**Hand-over after the visit to the toy retailer**

The retailer sells 1:32 metal farm tractors for children from three years up, and has nothing for them to tow. They want a four-wheeled farm wagon with an opening tailgate. It is a middle-priced toy, about 100,000 a year, in several body colours from the same tools.

**Use**
- Children fill it with grain, beads or sand, tow it over floors and carpet edges, and empty it by tipping. Some sand will be damp.
- It holds at least 150 ml, level full, and carries 10 N.
- It follows the tractor round tight corners: at least 60 degrees of steering each way.
- The gate opens with less than 2 N from a finger, lets the load out over its full height, and closes by itself.
- Mass is at most 300 g.

**Fit to the tractors**
- The hitch is a 5.2 to 5.5 mm hole in a 2 mm plate. The plate's underside is 14 to 16 mm above the floor.
- A child hooks up without tools, and the wagon mustn't jump off at a bump.
- The hole must be at least 45 mm ahead of the wagon's body, or the tractor's rear wheels touch it in a turn.

**Packing**
- The wagon goes into the carton complete, with nothing to fit at home. The room inside is 140 x 85 x 70 mm.

**Safety**
- The retailer's test pulls with 70 N: forward, up and down at the hitch, rearward on the gate, and outward on any wheel or tyre. Nothing may come off or break.

**Maker**
- A die-cast toy works. Its tools can have two sliding side pieces at most, and assembly is by hand with small bench presses.

**Design reasoning**

**What the brief comes down to**

The hardest load is 70 N up or down at the hitch, because the distance that clears the tractor's wheels is also a lever. The carton is the second problem: body plus drawbar is longer than 140 mm. The rest is a light tray, a gate without a latch, and wheels that a child can't pull off.

**Layout**

1. **Body.** It is 125 mm long, or 4 m at 1:32, and 70.5 mm wide over the plain walls. Inside it is 22.7 mm deep, which gives about 121 x 67.6 x 22.7 mm = 185 ml.

2. **The whole front axle steers.** A fixed front axle would drag its tyres sideways in every turn. Two steered stub axles with a track rod need more pieces, and their limited lock leaves the drawbar sticking out: 179 mm against the carton's 140. One bolster on a kingpin carries axle and drawbar and turns right round, so the bar packs under the body. The tyres end 26.5 mm above the floor and the tray's lowest edge is at 32 mm, so they pass with 5.5 mm to spare. The bar's tip passes the rear tyres by almost 3 mm.

3. **The gate hangs from the top.** A gate hinged at the floor needs a latch to hold the load, and a lift-out gate gets lost. This one turns on an axis 9.5 mm ahead of its outer face, so its weight always lies behind the axis and shuts it.

**Hitch and drawbar**

4. **Bar and bolster are one casting.** A hinged bar would escape the bending, but it adds a joint and drops to the floor when the child wants to hook up. The price is 70 N at 70 mm from the kingpin.

5. **The bar grows toward the bolster.** It is 4.4 x 3.2 mm at the pin, 5.5 x 4.8 mm at the lower end of the crank and 7 x 5.3 mm at its upper end. The lower end is the worst section of the bar. Its sides slope for the die, so the narrow top is stressed most: 70 N x 37 mm / 19 mm³ = about 136 MPa, against some 220 MPa at which the zinc yields. The notch of the sharp bend there is still to be added. A bar of 4.4 x 3.2 mm throughout would see 70 x 53 / 6.6 = about 560 MPa at the upper end.

6. **Pin and toe.** The pin is 4.4 mm across. Its toe stands 1.3 mm forward, and its round heel lets it tilt into the hole. With the wagon level, the toe lies 1.2 mm or more below the plate. Under tow the pin leaves 0.8 to 1.1 mm free ahead of it, so the toe still hooks by roughly 0.2 mm in the largest hole. A toe pointing back would hook better, but would lie under the bar, where the die can't open.

**Keeping the bolster on**

7. **Ring and kingpin.** The body rides on an 18 mm ring on the bolster's turntable. The 8 mm kingpin is cast with the body, so no fastener shows in the load floor. Its end is spun out to 7.7 mm. That would slip through the bolster's 8.3 mm hole, so a 12 mm steel washer goes between. The washer sits on a shoulder that sets 0.3 mm of play, whatever the force of spinning.

8. **Load on the washer.** With the bar pushed down, the bolster levers on the rear of its turntable: 70 N x 78.7 / 13.8 mm = about 400 N. The hollow 6.2 mm neck then sees 400/22 + 400 x 5.1/21.7 = about 110 MPa.

**Gate**

9. **Rivets that turn in the walls.** Two shoulder rivets are clamped on the gate's ears. Their 3 mm shoulders turn in 3.2 mm holes and keep 0.2 mm free under the heads, so the setting tool can't jam the hinge. A stop on each wall holds the gate when shut, and catches the ear's nose at 90 degrees.

**Wheels**

10. **Axles.** They are 2.4 mm steel wire in 2.75 mm holes. Knurled ends of 2.55 mm pass the painted holes and bite 0.2 mm into the hubs. The axle bottoms in both hubs, which sets 0.8 mm of end float. The full 12.6 N of load and weight on one wheel, slid fully outward, gives 12.6 x 7.1 / 1.36 = 66 MPa.

11. **Tyres sit in a well.** On a plain rim, 0.4 mm of stretch would hold a tyre with only about 20 N (0.16 MPa x 210 mm² x 0.6 friction). Shoulders 1.1 mm high outside and 0.9 mm inside lock it in.

**Making the pieces**

- **Body, gate, bolster:** zinc die castings, tumbled and painted, so one set of dies serves every colour. The body's ribbed sides use both permitted slides. Its walls are 1.2 mm at the rim and its floor 1.3 mm; 2 mm throughout would add about 65 g and break the mass limit. Cross holes are drilled in line.
- **Axle:** C10C wire, cut and pointed on a header, knurled and zinc plated against damp sand.
- **Hub:** PP, moulded in colour, with two slides for the well.
- **Tyre:** TPE of 85 Shore A, moulded solid. Its shallow grooves strip out warm.
- **Bought:** two semi-tubular shoulder rivets and one ISO 7089 M6 washer per wagon.

**Assembly**

1. Slide the gate's ears between the side walls from behind.
2. Push in both rivets from outside and roll their ends on the ears.
3. Turn the body over, fit bolster and washer, and spin the kingpin's end.
4. Press warm tyres over the hubs' cones into their wells.
5. Pass the axles through the legs and press on the wheels.
6. Check rolling, steering and the gate's swing.

**Check against the brief**

| Target | Verdict |
|---|---|
| 150 ml | Met on volume: about 185 ml; that the gate stays shut on it is still to be worked out |
| 10 N load | Met by calculation at the axles: 66 MPa, where even soft steel yields above 200 MPa |
| 60 degrees of steering | Met: turns right round |
| Gate under 2 N, full opening, self-closing | Met when clean: it weighs about 20 g, needs under 0.1 N plus friction, and at 90 degrees its weight is still more than 3 mm behind the axis. Closing with damp sand in the gaps is to be tested, and the thrust of a full load on the unlatched gate worked out |
| 300 g | Met: about 260 g |
| Hitch hole and plate height | Met on size; the hook of roughly 0.2 mm is to be tested over bumps and carpet edges, and needs a longer toe if it slips. Children have yet to try hooking up |
| 45 mm from hole to body | Met: 50 mm |
| Carton 140 x 85 x 70 mm | Met: 125 x 74 x 61.5 mm with the bar turned under |
| 70 N at the hitch | To be tested: the bar and the kingpin's neck stay below yield by calculation, notches left out |
| 70 N on the gate | To be tested: a central pull puts 35 N on each ear, about 11 MPa under the rivet. The panel's middle governs: 35 N x 33 mm / 6.2 mm³ = about 186 MPa, without the chute's help |
| 70 N on wheels and tyres | To be tested, once the knurl's grip in the PP, which creeps, is worked out |
| Two slides per tool, bench presses | Met for the slides; one bench press needs a spinning head for the kingpin |
| Middle price, 100,000 a year | Not costed; cavities and assembly time aren't planned yet |

**Weak spots**

- At 70 N down, the sharp corner under the spun head and the fillet at the kingpin's root probably yield locally. The turntable may reach 185 MPa; that is an estimate. This stays open: both corners need larger radii, the one under the head with a chamfered washer bore to make room for it, or a sum that shows they hold.
- Drawbar and turntable are thick for a die casting, and cost mass.
- Sand trickles through the gate's gaps, 0.4 mm at the sides and 0.6 mm at the floor. The retailer must say whether that will do; if not, the gate needs a lip over them.
- Both wheels are fast on one axle, so one slips in a turn.
- The axles are unhardened: 100 N on one wheel gives about 520 MPa and bends them. If the retailer wants that carried, they must be thicker or of harder steel.
- The thick tyres cool slowly in the mould.

design.py (build123d, millimetres) builds the pieces and their assembly, and ends with product, the parts list, where each made piece names the folder of its shop programs. Its other words: bodies: what moves as one, the first standing still; joins: how the copies of a body hold; joints: a tree, each at 0 in the pose drawn; holds_by: the pair that keeps a setting, or hand, or load; stops: copies that meet at the end of a range; rolls: how it runs on the floor; order: each copy with the way it comes from, and how far; show: about six seconds of the product at work; set: formed after fitting; along: threaded on before the wire is fixed; carries: the load of its use; yearly: how many are made in a year; spec: the ratings, loads, sizes and flows of such a product; tolerances: datums, sizes and fits that matter, by piece.

FILE: design.py
"""Die-cast toy farm wagon with a swinging tailgate and a steering front axle. The drawbar points along +x."""
from math import radians, tan

from build123d import *


# Box; heights are above the ground
LENGTH, WIDTH, TOP, FLOOR, SKIRT = 125, 70.5, 61.5, 38.8, 34.5
WALL, CORNER_R, END_R, EDGE_R, FILLET = 1.2, 2.5, 1, 0.4, 0.6
SILL_Z, SILL_FLAT, SILL_END_Z = 32, 44, 35.5
RAIL_H, RAIL_OUT = 2, 0.7
RIM_R, RIM_OUT, RIM_DROP = 0.5, 0.3, 0.6  # bead along the top of each side
RIB_X, RIB_PITCH, PANELS, RIB_R, RIB_DROP, BRACE_R = 7.2, 27.2, 4, 0.6, 1.2, 0.5
PLANKS, PLANK_W, PLANK_LINE_R = 12, 5.5, 0.25
FLOOR_T, SILL_T = 1.3, 1.6
BEAM_T, BEAM_H, BEAM_X = 1.1, 2, (49, 78)  # ribs under the floor
BEARER_T = 2  # deep ribs that brace the rear legs and the steering pad
STOP_TOP, STOP_OUT = 48.5, 2  # the tailgate's stops inside the side walls
DRAFT, CORE_DRAFT, POCKET_DRAFT, RELIEF_DRAFT = 1, 1.2, 3, 15

# Running gear
REAR_X, FRONT_X = 20.5, 105.5
LEG_W, LEG_T, LEG_Y = 14, 2, 22
LEG_FOOT, LEG_R = 6, 6  # the legs' ends below the axle
AXLE_D, AXLE_HOLE, AXLE_CHAMFER, END_FLOAT = 2.4, 2.75, 0.3, 0.8
PAD_D, PAD_WALL, PAD_Z = 18, 1.6, 31.5  # ring on which the box rides on the bolster's turntable
KING_D, KING_HOLE, KING_PLAY = 8, 8.3, 0.3  # kingpin; its shoulder sets the play
SPIGOT_D, KING_BORE, KING_BORE_DEPTH = 6.2, 3.2, 11  # its hollow end
KING_HEAD_D, KING_HEAD_H = 7.7, 1.4  # spun over the washer
WASHER_BORE, WASHER_D, WASHER_T = 6.4, 12, 1.6  # ISO 7089 M6
PLATE_TOP, PLATE_T, LEG_ROOT_R, FLAT_X = 30, 2.5, 1.5, -8.7  # bolster plate, and the gate's flat on its turntable

# Drawbar: it grows wider and deeper toward the bolster, so that it bears the rated pull up and down too
ROOT_X, FLARE_X, CRANK_X, HITCH_X = 9, 17, 33, 70  # from the kingpin
ROOT_W, FLARE_W, CRANK_W, BAR_R = 13, 7, 5.5, 0.8
FLARE_TOP, BAR_TOP, FLARE_T, CRANK_T, BAR_T = 29, 23, 5.3, 4.8, 3.2
PIN_D, PIN_L, PIN_LEAN, HEEL_R = 4.4, 8, 3, 2  # hitch pin, for a tractor's hole of 5.2 to 5.5 in a 2 mm plate
TOE_D, TOE_OUT, TOE_T = 3.6, 1.3, 1

# Tailgate
GATE_T, GATE_GAP, GATE_LIFT, RECESS = 2.4, 0.4, 0.6, 1  # gaps at its sides and over the floor
BORDER, BORDER_TOP, POST_Y, POST_W = 2, 1.5, 10, 1.6
CHUTE_Z, CHUTE_H, CHUTE_FOOT_W, CHUTE_OUT = 14.2, 8.5, 3, 0.9
PIVOT_X, PIVOT_Z = 9.5, 55
EAR_T, EAR_FLAT, EAR_REACH, EAR_ARC_R = 2, 7.5, 8, 10
LOBE_R, LOBE_ARC, NOSE_DROP, GATE_SWING = 5.3, 53, 3, 90  # the ear's nose meets the stop at full swing
BATTEN_H = 0.3  # ribs on the inner face

# Semi-tubular shoulder rivet with an oval head, drawn as set: it is fast in the ear, and its shoulder turns in the wall
RIVET_HEAD_D, RIVET_HEAD_H, RIVET_ROLL_D, RIVET_ROLL_H = 4.5, 0.8, 3.1, 0.5
RIVET_D, RIVET_BORE, RIVET_BORE_DEPTH, JOURNAL_D, JOURNAL_L = 2, 1.4, 0.9, 3, 2.8  # shank and shoulder
EAR_HOLE, WALL_HOLE, RIVET_SEAT = 2.2, 3.2, 0.7  # holes, with room for paint, and the raised seat under the head

# Wheel
TYRE_D, TYRE_W, TREAD_W, SHOULDER_D = 26.5, 11, 10, 24.2
GROOVES, GROOVE_FIRST, GROOVE_PITCH, GROOVE_R = 4, 1, 1.2, 0.3  # on each side of the middle rib
HUB_L, LIP_D = 12, 14.6
DISH_D, DISH_STEP_D, DISH_STEP, DISH_FLOOR_D, DISH_DEPTH = 13.2, 12, 0.5, 10, 3.2
DISC_D, DISC_H, CAP_D, CAP_H = 7.4, 1.3, 3, 0.8
BOLTS, BOLT_CIRCLE, BOLT_D, BOLT_H = 6, 5, 1.2, 1
LIP_T, SEAT_D, SEAT_W, TYRE_STRETCH = 3, 12.4, 5.4, 0.4  # the tyre's bead lies in a well between lip and flange
FLANGE_D, FLANGE_T, LEAD_D, LEAD_L = 14.2, 0.5, 11.4, 2  # inner flange, with a cone that opens the tyre
HUB_WALL, BOSS_D, BORE_DEPTH = 1.3, 5.2, 8.5
PRESS_FIT, BORE_TOLERANCE, KNURL_L = 0.05, 0.07, 6.5  # the axle's end in the hub
KNURL_D = 2.55  # crests of the diamond knurl: they pass the legs' holes and bite 0.2 into the hub; drawn plain


def rise(run, degrees):
    return run * tan(radians(degrees))


HALF, UNDER, AXLE_Z = WIDTH / 2, FLOOR - FLOOR_T, TYRE_D / 2
INNER = HALF - WALL - rise(TOP - FLOOR, CORE_DRAFT)  # half the width of the floor
GATE_Z = FLOOR + GATE_LIFT
PLATE_UNDER = PLATE_TOP - PLATE_T
KING_SHOULDER = PLATE_UNDER - KING_PLAY
KING_NECK = KING_SHOULDER - WASHER_T
BAR_UNDER = BAR_TOP - BAR_T
PIN_FOOT = (HITCH_X + rise(PIN_L, PIN_LEAN), BAR_UNDER - PIN_L)
BAR_SECTIONS = [  # x, height of the underside, width, depth
    (ROOT_X, PLATE_UNDER, ROOT_W, PAD_Z - PLATE_UNDER), (FLARE_X, FLARE_TOP - FLARE_T, FLARE_W, FLARE_T),
    (CRANK_X, BAR_TOP - CRANK_T, CRANK_W, CRANK_T), (HITCH_X, BAR_UNDER, PIN_D, BAR_T)]
EAR_Y = HALF - WALL - GATE_GAP - rise(TOP - PIVOT_Z, CORE_DRAFT) - rise(PIVOT_X, DRAFT)  # the ear's outer face at the pivot
EAR_GRIP = EAR_T - rise(PIVOT_X, DRAFT) - rise(PIVOT_X - GATE_T, 1.5 * DRAFT)  # its thickness there
HUB_Y = LEG_Y + (LEG_T + END_FLOAT) / 2
AXLE_L = 2 * (HUB_Y + BORE_DEPTH)
TYRE_Y = HUB_Y + HUB_L - LIP_T - SEAT_W / 2


def cross_hole(x, z, diameter):
    """A hole drilled in line from both sides."""
    return Solid.make_cylinder(diameter / 2, 2 * WIDTH, Plane((x, -WIDTH, z), z_dir=(0, 1, 0)))


def bead(start, end, radius):
    """A round rib with ball ends on the right-hand wall, between two points (x, z)."""
    start, end = (Vector(x, -HALF, z) for x, z in (start, end))
    with BuildPart() as rib:
        with BuildSketch():
            SlotCenterToCenter((end - start).length, 2 * radius)
            split(bisect_by=Plane.XZ)
        revolve(axis=Axis.X)
    return Plane((start + end) / 2, x_dir=end - start, z_dir=(end - start).cross(Vector(0, 1, 0))) * rib.part


def leg_section(z):
    """Width and thickness of an axle leg at that height."""
    grown = 2 * rise(z - AXLE_Z, DRAFT)
    return LEG_W + grown, LEG_T + grown


def legs(x, top):
    """The two legs that carry an axle."""
    with BuildPart() as pair:
        with BuildSketch(Plane.XY.offset(top)):
            with Locations((x, LEG_Y)):
                Rectangle(*leg_section(top))
        extrude(amount=AXLE_Z - LEG_FOOT - top)
        draft(pair.faces().filter_by(Axis.Z, reverse=True), Plane.XY.offset(top), -DRAFT)
        fillet(pair.edges().filter_by(Axis.Y).group_by(Axis.Z)[0], LEG_R)
        mirror(about=Plane.XZ)
    return pair.part


def bearer(x, length, width):
    """A rib under the middle of the floor, as deep as the sills."""
    with BuildPart() as rib:
        with BuildSketch(Plane.XY.offset(UNDER)):
            with Locations((x, 0)):
                Rectangle(length, width)
        extrude(amount=SILL_Z - UNDER)
        draft(rib.faces().filter_by(Axis.Z, reverse=True), Plane.XY.offset(UNDER), -POCKET_DRAFT)
    return rib.part


def load_space():
    """The room inside the box, open to the rear."""
    with BuildPart() as room:
        with BuildSketch(Plane.XY.offset(TOP)):
            RectangleRounded(2 * (LENGTH - WALL), WIDTH - 2 * WALL, CORNER_R - WALL)
        extrude(amount=FLOOR - TOP)
        draft(room.faces().filter_by(Axis.Z, reverse=True), Plane.XY.offset(TOP), -CORE_DRAFT)
        fillet(room.edges().group_by(Axis.Z)[0], FILLET)
    return room.part


def side_details():
    """What the right-hand wall carries: bottom rail, top bead, uprights, braces, rivet seat and the tailgate's stop."""
    ribs = [RIB_X + k * RIB_PITCH for k in range(PANELS + 1)]
    foot, head, inset = SKIRT + RAIL_H, TOP - RIB_DROP, 1.5 * BRACE_R
    with BuildPart() as side:
        with BuildSketch(Plane.XZ.offset(HALF)):
            with Locations((0, SKIRT)):
                Rectangle(LENGTH - CORNER_R - END_R, RAIL_H, align=Align.MIN)
        extrude(amount=RAIL_OUT)
        fillet(side.edges().group_by(Axis.Y)[0], FILLET)
        add(Pos(0, RIM_R - RIM_OUT) * bead((END_R, TOP - RIM_DROP), (LENGTH - CORNER_R, TOP - RIM_DROP), RIM_R))
        add([bead((x, foot - RAIL_H / 2), (x, head), RIB_R) for x in ribs])
        add(bead((ribs[1] - inset, foot), (ribs[0] + inset, head - BRACE_R), BRACE_R))
        add(bead((ribs[-2] + inset, foot), (ribs[-1] - inset, head - BRACE_R), BRACE_R))
        with BuildSketch(Plane.XZ.offset(HALF)):
            with Locations((PIVOT_X, PIVOT_Z)):
                Circle(RIVET_HEAD_D / 2)
        extrude(amount=RIVET_SEAT, taper=RELIEF_DRAFT)
        with BuildSketch(Plane.XY.offset(FLOOR)):
            with Locations((GATE_T, -INNER - WALL)):
                Rectangle(PIVOT_X - NOSE_DROP - GATE_T, STOP_OUT + WALL, align=Align.MIN)
        extrude(amount=STOP_TOP - FLOOR, taper=DRAFT)
    return side.part


def kingpin():
    """The steering pad, and the stepped, hollow kingpin with its end spun over."""
    lean, end = rise(UNDER - PAD_Z, 2 * DRAFT), KING_NECK - KING_HEAD_H
    pad, post, spigot, bore, head = PAD_D / 2, KING_D / 2, SPIGOT_D / 2, KING_BORE / 2, KING_HEAD_D / 2
    roof = end + KING_BORE_DEPTH
    with BuildPart() as pivot:
        with BuildSketch(Plane.XZ) as section:
            Polygon((pad - PAD_WALL - lean, UNDER), (pad - PAD_WALL, PAD_Z), (pad, PAD_Z), (pad + lean, UNDER), align=None)
            Polygon((0, UNDER), (0, roof), (bore - rise(KING_BORE_DEPTH, 2 * DRAFT), roof), (bore, end),  # bore
                    (head, end), (head, KING_NECK), (spigot, KING_NECK), (spigot, KING_SHOULDER),  # head and spigot
                    (post - rise(PAD_Z - KING_SHOULDER, DRAFT), KING_SHOULDER), (post + rise(UNDER - PAD_Z, DRAFT), UNDER), align=None)
            fillet(section.vertices().group_by(Axis.Y)[0].sort_by(Axis.X)[-1], FILLET)
        revolve(axis=Axis.Z)
    return Pos(FRONT_X, 0) * pivot.part


def make_box(drilled=True):
    """Origin: on the ground, under the middle of the rear end."""
    front = LENGTH - rise(TOP - SILL_Z, DRAFT)
    with BuildPart() as box:
        # Tray with round front corners and a rounded rim
        with BuildSketch(Plane.XZ):
            Polygon((0, TOP), (0, UNDER), (rise(UNDER - SILL_Z, DRAFT), SILL_Z), (front, SILL_Z), (LENGTH, TOP), align=None)
        extrude(amount=HALF, both=True)
        fillet(box.faces().sort_by(Axis.X)[-1].edges().filter_by(Plane.XZ), CORNER_R)
        add(load_space(), mode=Mode.SUBTRACT)
        fillet(box.edges().group_by(Axis.Z)[-1].filter_by_position(Axis.X, END_R, LENGTH + 1), EDGE_R)
        with BuildSketch(Plane.XZ) as elevation:
            Rectangle(2 * LENGTH, TOP, align=Align.MIN)
            fillet(elevation.vertices().group_by(Axis.Y)[-1], END_R)
        extrude(amount=WIDTH, both=True, mode=Mode.INTERSECT)

        # Hollow underside; the sills slope up to the skirts, the rear one a little higher
        with BuildSketch(Plane.XY.offset(SILL_Z)):
            with Locations((front / 2, 0)):
                RectangleRounded(front - 2 * SILL_T, 2 * INNER + EDGE_R, END_R)
        extrude(amount=UNDER - SILL_Z, taper=POCKET_DRAFT, mode=Mode.SUBTRACT)
        with BuildSketch(Plane.YZ):
            Polygon((SILL_FLAT / 2, SILL_Z), (HALF, SILL_Z), (HALF, SKIRT), (HALF - CORNER_R, SKIRT), align=None)
            mirror(about=Plane.YZ)
        extrude(amount=LENGTH, mode=Mode.SUBTRACT)
        with BuildSketch(Plane.YZ):
            Polygon((SILL_FLAT / 2, SILL_Z), (INNER + rise(SILL_END_Z - SILL_Z, POCKET_DRAFT), SILL_Z), (INNER, SILL_END_Z), align=None)
            mirror(about=Plane.YZ)
        extrude(amount=2 * SILL_T, mode=Mode.SUBTRACT)

        # Both sides, and the plank lines on the floor
        side = side_details()
        add([side, side.mirror(Plane.XZ)])
        with BuildSketch(Plane.YZ.offset(GATE_T)):
            with Locations((0, FLOOR)), GridLocations(PLANK_W, 0, PLANKS - 1, 1):
                Circle(PLANK_LINE_R)
        extrude(amount=LENGTH - GATE_T - CORNER_R, mode=Mode.SUBTRACT)

        # Ribs, bearers, rear legs and kingpin under the floor
        with BuildPart() as grid:
            with BuildSketch(Plane.XY.offset(UNDER)):
                with Locations((front / 2, -LEG_Y), (front / 2, LEG_Y)):
                    Rectangle(front - SILL_T, BEAM_T)
                with Locations(*[(x, 0) for x in (REAR_X, *BEAM_X, FRONT_X)]):
                    Rectangle(BEAM_T, WIDTH - WALL)
            extrude(amount=-BEAM_H)
            draft(grid.faces().filter_by(Axis.Z, reverse=True), Plane.XY.offset(UNDER), -POCKET_DRAFT)
        add(bearer(REAR_X, BEARER_T, 2 * LEG_Y))
        pad, sill = FRONT_X + (PAD_D - PAD_WALL) / 2, front - SILL_T / 2
        add(bearer((pad + sill) / 2, sill - pad, BEARER_T))
        add([legs(REAR_X, UNDER), kingpin()])
        fillet(box.faces().filter_by(Plane.XY).filter_by(lambda f: abs(f.center().Z - UNDER) < 0.01).edges(), EDGE_R)
        if drilled:
            add([cross_hole(PIVOT_X, PIVOT_Z, WALL_HOLE), cross_hole(REAR_X, AXLE_Z, AXLE_HOLE)], mode=Mode.SUBTRACT)
    return box.part


def make_tailgate(drilled=True):
    """Origin: the middle of the lower edge of its outer face."""
    high, pivot = TOP - GATE_Z, Vector(PIVOT_X, PIVOT_Z - GATE_Z)
    low_y, top_y, nose = INNER - GATE_GAP, HALF - WALL - GATE_GAP, pivot + (EAR_REACH, -NOSE_DROP)
    with BuildPart() as gate:
        # Panel with an ear at each upper corner
        with BuildSketch(Plane.YZ) as outline:
            Polygon((-low_y, 0), (low_y, 0), (top_y, high), (-top_y, high), align=None)
            fillet(outline.vertices(), END_R)
        extrude(amount=nose.X)
        draft(gate.faces().filter_by(Axis.X, reverse=True), Plane.YZ, DRAFT)
        with BuildSketch(Plane.XZ):
            with BuildLine():
                lobe = CenterArc(pivot, LOBE_R, POCKET_DRAFT - 90, LOBE_ARC)
                Line(lobe @ 1, nose)
                RadiusArc(nose, (EAR_FLAT, high), -EAR_ARC_R)
                root = (GATE_T, (lobe @ 0).Y - rise(PIVOT_X - GATE_T, POCKET_DRAFT))
                Polyline((EAR_FLAT, high), (0, high), (0, 0), (GATE_T, 0), root, lobe @ 0)
            make_face()
        extrude(amount=HALF, both=True, mode=Mode.INTERSECT)
        with BuildPart(mode=Mode.SUBTRACT) as between_ears:
            with BuildSketch(Plane.YZ.offset(GATE_T)):
                Polygon((EAR_T - low_y, 0), (low_y - EAR_T, 0), (top_y - EAR_T, high), (EAR_T - top_y, high), align=None)
            extrude(amount=nose.X)
            draft(between_ears.faces().filter_by(Axis.X, reverse=True), Plane.YZ.offset(GATE_T), -1.5 * DRAFT)
        fillet(gate.edges().group_by(Axis.X)[0], FILLET)

        # Three sunk panels between the border and the posts
        with BuildSketch(Plane.YZ):
            with Locations((0, BORDER)):
                Rectangle(2 * (top_y - BORDER), high - BORDER - BORDER_TOP, align=(Align.CENTER, Align.MIN))
            with GridLocations(2 * POST_Y, 0, 2, 1):
                Rectangle(POST_W, 2 * high, mode=Mode.SUBTRACT)
        extrude(amount=RECESS, taper=RELIEF_DRAFT, mode=Mode.SUBTRACT)

        # Grain chute: a wedge between the posts that runs out downward
        with BuildPart():
            foot = CHUTE_Z - CHUTE_H
            with BuildSketch(Plane.YZ.offset(RECESS)):
                Polygon((-CHUTE_FOOT_W / 2, foot), (CHUTE_FOOT_W / 2, foot), (POST_Y, CHUTE_Z), (-POST_Y, CHUTE_Z), align=None)
            extrude(amount=-RECESS, taper=RELIEF_DRAFT)
            split(bisect_by=Plane((RECESS, 0, foot), z_dir=(CHUTE_H, 0, CHUTE_OUT)))

        # Battens on the inner face, and the rivet holes
        with BuildSketch(Plane.YZ.offset(GATE_T)):
            with Locations((0, high / 2)), GridLocations(2 * POST_Y, 0, 2, 1):
                Rectangle(POST_W, high - 2 * BORDER)
        extrude(amount=BATTEN_H, taper=RELIEF_DRAFT)
        if drilled:
            add(cross_hole(pivot.X, pivot.Y, EAR_HOLE), mode=Mode.SUBTRACT)
    return gate.part


def make_bolster(drilled=True):
    """Origin: on the ground, under the kingpin."""
    wide, thick = leg_section(PLATE_UNDER)
    with BuildPart() as bolster:
        # Plate with two legs, and a round turntable
        with BuildSketch(Plane.XY.offset(PLATE_UNDER)):
            Rectangle(wide, 2 * LEG_Y + thick)
        extrude(amount=PLATE_T)
        draft(bolster.faces().filter_by(Axis.Z, reverse=True), Plane.XY.offset(PLATE_UNDER), POCKET_DRAFT)
        fillet(bolster.edges().group_by(Axis.Z)[-1], FILLET)
        add(legs(0, PLATE_UNDER))
        fillet(bolster.faces().filter_by(Plane.XY).sort_by(Axis.Z)[-2].edges().filter_by(Axis.X), LEG_ROOT_R)
        with BuildSketch(Plane.XY.offset(PAD_Z)):
            Circle(PAD_D / 2)
        extrude(amount=PLATE_UNDER - PAD_Z, taper=-POCKET_DRAFT)
        split(bisect_by=Plane((FLAT_X, 0, PLATE_UNDER), z_dir=(1, 0, -rise(1, POCKET_DRAFT))))

        # Cranked drawbar with a flared root and a round nose
        for x, z, w, t in [(0, *BAR_SECTIONS[0][1:]), *BAR_SECTIONS]:
            with BuildSketch(Plane.YZ.offset(x)) as section:
                with Locations((0, z)):
                    Trapezoid(w, t, 90 - POCKET_DRAFT, align=(Align.CENTER, Align.MIN))
                fillet(section.vertices().group_by(Axis.Y)[-1], BAR_R)
        loft(ruled=True)
        revolve(section.sketch.split(Plane.XZ).faces(), Axis((HITCH_X, 0, 0), (0, 0, 1)), 180)

        # Hitch pin: its round heel lets it tilt into the tractor's hole, and its toe catches under the plate
        x, z = PIN_FOOT
        with BuildSketch(Plane.XY.offset(z)):
            with Locations((x, 0)):
                Circle(PIN_D / 2)
        lean = Vector(HITCH_X - x, 0, PIN_L)
        extrude(amount=lean.length, dir=lean)
        with BuildSketch(Plane.XZ):
            with Locations((x - PIN_D / 2 + HEEL_R, z + HEEL_R)):
                Rectangle(PIN_D, PIN_D, align=Align.MAX)
                Circle(HEEL_R, mode=Mode.SUBTRACT)
        extrude(amount=PIN_D, both=True, mode=Mode.SUBTRACT)
        with BuildSketch(Plane.XY.offset(z)):
            with Locations((x + (PIN_D - TOE_D) / 2 + TOE_OUT, 0)):
                Circle(TOE_D / 2)
        extrude(amount=TOE_T, taper=RELIEF_DRAFT)

        # Holes for the kingpin and the axle
        with BuildSketch(Plane.XY.offset(PLATE_UNDER)):
            Circle(KING_HOLE / 2)
        extrude(amount=PAD_Z - PLATE_UNDER, taper=-1.5 * DRAFT, mode=Mode.SUBTRACT)
        if drilled:
            add(cross_hole(0, AXLE_Z, AXLE_HOLE), mode=Mode.SUBTRACT)
    return bolster.part


def make_axle():
    """Along z, about its middle. Both ends are knurled, and bottom in the hubs."""
    with BuildPart() as axle:
        Cylinder(AXLE_D / 2, AXLE_L)
        chamfer(axle.edges().filter_by(GeomType.CIRCLE), AXLE_CHAMFER)
    return axle.part


def make_hub():
    """Along z, from the boss that meets the leg."""
    bore, seat, lead = (AXLE_D - PRESS_FIT) / 2, SEAT_D / 2, AXLE_CHAMFER
    dish, lip, step = HUB_L - DISH_DEPTH, HUB_L - LIP_T, HUB_L - DISH_STEP
    web, disc, flange = dish - HUB_WALL, dish + DISC_H, lip - SEAT_W
    back = flange - FLANGE_T - LEAD_L
    with BuildPart() as hub:
        with BuildSketch(Plane.XZ) as section:
            Polygon(
                (0, BORE_DEPTH), (bore, BORE_DEPTH), (bore, lead), (bore + lead, 0), (BOSS_D / 2, 0),  # blind bore and boss
                (BOSS_D / 2 + rise(web, DRAFT), web), (seat - HUB_WALL - rise(web - back, DRAFT), web), (seat - HUB_WALL, back),  # hollow back
                (LEAD_D / 2, back), (FLANGE_D / 2, back + LEAD_L), (FLANGE_D / 2, flange),  # cone and flange
                (seat, flange), (seat, lip), (LIP_D / 2, lip), (LIP_D / 2 - rise(LIP_T, DRAFT), HUB_L),  # well and lip
                (DISH_D / 2, HUB_L), (DISH_D / 2 - rise(DISH_STEP, RELIEF_DRAFT), step), (DISH_STEP_D / 2, step), (DISH_FLOOR_D / 2, dish),  # dish
                (DISC_D / 2 + rise(DISC_H, POCKET_DRAFT), dish), (DISC_D / 2, disc), (0, disc), align=None)  # centre disc
            fillet(section.vertices().filter_by(lambda v: min(abs(v.Y - web), abs(v.Y - dish), abs(v.X - seat)) < 0.01), EDGE_R)
        revolve(axis=Axis.Z)

        # Centre cap and imitation wheel bolts
        with BuildSketch(Plane.XY.offset(disc)):
            Circle(CAP_D / 2)
        extrude(amount=CAP_H)
        fillet(hub.edges(Select.LAST).group_by(Axis.Z)[-1], FILLET)
        with BuildSketch(Plane.XY.offset(disc)):
            with PolarLocations(BOLT_CIRCLE / 2, BOLTS):
                Circle(BOLT_D / 2)
        extrude(amount=BOLT_H)
        fillet(hub.edges(Select.LAST).group_by(Axis.Z)[-1], EDGE_R)
    return hub.part

def make_tyre():
    """Along z, about its middle. It is solid, and drawn as moulded, before its bead is stretched into the hub's well."""
    bore, shoulder = (SEAT_D - TYRE_STRETCH) / 2, (SHOULDER_D / 2, TREAD_W / 2)
    rebate = (LIP_D / 2 + 0.1, TYRE_W / 2 - EDGE_R)  # the hub's lip and flange lie sunk in the sidewalls
    with BuildPart() as tyre:
        with BuildSketch(Plane.XZ) as section:
            with BuildLine():
                tread = TangentArc((TYRE_D / 2, 0), shoulder, tangent=(0, 1))
                ThreePointArc(shoulder, ((SHOULDER_D + LIP_D) / 4, TYRE_W / 2), rebate)
                Polyline(rebate, (LIP_D / 2, SEAT_W / 2), (bore, SEAT_W / 2), (bore, 0), (TYRE_D / 2, 0))
            make_face()
            fillet(section.vertices().group_by(Axis.X)[0].sort_by(Axis.Y)[-1], EDGE_R)
            with Locations(*[tread @ ((GROOVE_FIRST + k * GROOVE_PITCH) / tread.length) for k in range(GROOVES)]):
                Circle(GROOVE_R, mode=Mode.SUBTRACT)
            mirror(about=Plane.XZ)
        revolve(axis=Axis.Z)
    return tyre.part


def make_rivet():
    """The shoulder's end lies on z = 0."""
    end, rim = -EAR_GRIP - RIVET_ROLL_H, (RIVET_HEAD_D / 2, JOURNAL_L + RIVET_HEAD_H / 4)
    with BuildPart() as rivet:
        with BuildSketch(Plane.XZ) as section:
            with BuildLine():
                dome = TangentArc((0, JOURNAL_L + RIVET_HEAD_H), rim, tangent=(1, 0))
                Polyline(rim, (RIVET_HEAD_D / 2, JOURNAL_L), (JOURNAL_D / 2, JOURNAL_L), (JOURNAL_D / 2, 0), (RIVET_D / 2, 0),  # head and shoulder
                         (RIVET_D / 2, -EAR_GRIP), (RIVET_ROLL_D / 2, -EAR_GRIP), (RIVET_ROLL_D / 2, end),  # shank and roll
                         (RIVET_BORE / 2, end), (RIVET_BORE / 2, -EAR_GRIP), (0, end + RIVET_BORE_DEPTH), dome @ 0)
            make_face()
            fillet(section.vertices().group_by(Axis.Y)[0], EDGE_R)
        revolve(axis=Axis.Z)
    return rivet.part


def make_washer():
    with BuildPart() as washer:
        with BuildSketch():
            Circle(WASHER_D / 2)
            Circle(WASHER_BORE / 2, mode=Mode.SUBTRACT)
        extrude(amount=WASHER_T)
    return washer.part


if __name__ == "__main__":
    axle, hub, tyre, rivet = make_axle(), make_hub(), make_tyre(), make_rivet()
    wheels = [(x, side) for x in (REAR_X, FRONT_X) for side in (-1, 1)]
    assembly = Compound(children=[
        Location((0, 0, 0)) * make_box(),  # Box-1
        Location((0, 0, GATE_Z)) * make_tailgate(),  # Tailgate-1
        Location((FRONT_X, 0, 0)) * make_bolster(),  # Bolster-1
        Location((FRONT_X, 0, KING_NECK)) * make_washer(),  # Washer-1
        *[Location((PIVOT_X, side * EAR_Y, PIVOT_Z), (-90 * side, 0, 0)) * rivet for side in (-1, 1)],  # Rivet
        *[Location((x, 0, AXLE_Z), (90, 0, 0)) * axle for x in (REAR_X, FRONT_X)],  # Axle
        *[Location((x, side * HUB_Y, AXLE_Z), (-90 * side, 0, 0)) * hub for x, side in wheels],  # Hub
        *[Location((x, side * TYRE_Y, AXLE_Z), (-90 * side, 0, 0)) * tyre for x, side in wheels],  # Tyre
    ])

BLUE = "#17458f paint"
PULL = 70  # newtons: the pull that hitch pin, tailgate and wheels are rated for
product = {
    "name": "Die-cast toy farm wagon",
    "yearly": 100000,
    "pieces": {
        "Box": {"folder": "box", "material": "zinc", "finish": BLUE, "set": True},  # only the kingpin's end is formed after fitting
        "Tailgate": {"folder": "tailgate", "material": "zinc", "finish": BLUE},
        "Bolster": {"folder": "bolster", "material": "zinc", "finish": BLUE},
        "Axle": {"folder": "axle", "material": "cold-heading steel C10C", "finish": "zinc steel"},
        "Hub": {"folder": "hub", "material": "PP", "finish": "#d6d4b8 plastic"},
        "Tyre": {"folder": "tyre", "material": "TPE", "finish": "black rubber"},  # 85 Shore A
        "Rivet": {"bought": "semi-tubular shoulder rivet 2 x 5.6, shoulder 3 x 2.8, oval head, steel", "material": "zinc steel", "finish": "zinc steel", "grams": 0.28, "set": True},
        "Washer": {"bought": "ISO7089 M6"},
    },
    "bodies": {
        "box": ["Box-1", "Washer-1"],
        "tailgate": ["Tailgate-1", "Rivet-1", "Rivet-2"],
        "bolster": ["Bolster-1"],
        "rear wheels": ["Axle-1", "Hub-1", "Hub-2", "Tyre-1", "Tyre-2"],
        "front wheels": ["Axle-2", "Hub-3", "Hub-4", "Tyre-3", "Tyre-4"],
    },
    "joins": [
        ["Box-1", "Washer-1", "stake"],  # the kingpin's end is spun over it, and clamps it on the shoulder
        *[[f"Rivet-{n}", "Tailgate-1", "stake"] for n in (1, 2)],  # the roll clamps the ear on the rivet's shoulder
        *[[f"Axle-{(n + 1) // 2}", f"Hub-{n}", "press"] for n in (1, 2, 3, 4)],  # on the knurl
        *[[f"Hub-{n}", f"Tyre-{n}", "press"] for n in (1, 2, 3, 4)],  # stretched over the flange, into the well
    ],
    "joints": [
        # The tailgate has no latch: a finger or the sliding load swings it up, and its weight shuts it
        {"name": "tailgate", "type": "hinge", "on": "box", "moves": "tailgate", "at": [PIVOT_X, 0, PIVOT_Z], "axis": [0, 1, 0], "range": [0, GATE_SWING], "holds_by": "hand"},
        # The bolster turns right round, so that the drawbar can lie under the box
        {"name": "steering", "type": "hinge", "on": "box", "moves": "bolster", "at": [FRONT_X, 0, PAD_Z], "axis": [0, 0, 1]},
        {"name": "rear axle", "type": "hinge", "on": "box", "moves": "rear wheels", "at": [REAR_X, 0, AXLE_Z], "axis": [0, 1, 0]},
        {"name": "front axle", "type": "hinge", "on": "bolster", "moves": "front wheels", "at": [FRONT_X, 0, AXLE_Z], "axis": [0, 1, 0]},
    ],
    "stops": [{"joint": "tailgate", "at": angle, "between": ["Tailgate-1", "Box-1"]} for angle in (0, GATE_SWING)],
    "rolls": {"along": [1, 0, 0], "wheels": [["rear axle", "Tyre-1"], ["front axle", "Tyre-3"]]},
    "carries": [{"on": ["Box-1"], "newtons": 10}],
    "spec": {"use": "toy", "size": [180, 74, TOP], "grams": 260, "loads": [
        *[{"on": "Bolster-1", "newtons": PULL, "way": way, "at": [FRONT_X + HITCH_X, 0, BAR_UNDER - PIN_L / 2]} for way in ([1, 0, 0], [0, 0, 1], [0, 0, -1])],
        {"on": "Tailgate-1", "newtons": PULL, "way": [-1, 0, 0], "at": [GATE_T, 0, PIVOT_Z]},
        *[{"on": copy, "newtons": PULL, "way": [0, -1, 0], "at": [REAR_X, -TYRE_Y, AXLE_Z]} for copy in ("Hub-1", "Tyre-1")],
    ]},
    "tolerances": {"Hub": {"features": [{"at": [0, 0, BORE_DEPTH / 2], "d": AXLE_D - PRESS_FIT, "size": [-BORE_TOLERANCE, 0]}]}},
    "order": [
        {"put": ["Box-1"]},
        {"put": ["Tailgate-1"], "from": [-1, 0, 0], "travel": 25},
        {"put": ["Rivet-1"], "from": [0, -1, 0], "travel": 10},
        {"put": ["Rivet-2"], "from": [0, 1, 0], "travel": 10},  # then both rivets are rolled over
        {"put": ["Bolster-1"], "from": [0, 0, -1], "travel": 30},
        {"put": ["Washer-1"], "from": [0, 0, -1], "travel": 25},  # then the kingpin's end is spun over
        {"put": ["Axle-1", "Axle-2"], "from": [0, -1, 0], "travel": 70},
        *[step for n, side in ((1, -1), (2, 1), (3, -1), (4, 1)) for step in (
            {"group": f"wheel {n}", "steps": [{"put": [f"Hub-{n}"]}, {"put": [f"Tyre-{n}"], "from": [0, -side, 0], "travel": 15}]},
            {"put": [f"@wheel {n}"], "from": [0, side, 0], "travel": 15})],
    ],
    "show": [
        {"move": {"roll": 80}, "seconds": 1.6},
        {"move": {"steering": 35}, "seconds": 0.7},
        {"move": {"steering": -35}, "seconds": 1},
        {"move": {"steering": 0}, "seconds": 0.6},
        {"move": {"tailgate": 85}, "seconds": 1.2},
        {"move": {"tailgate": 0}, "seconds": 0.9},
    ],
}
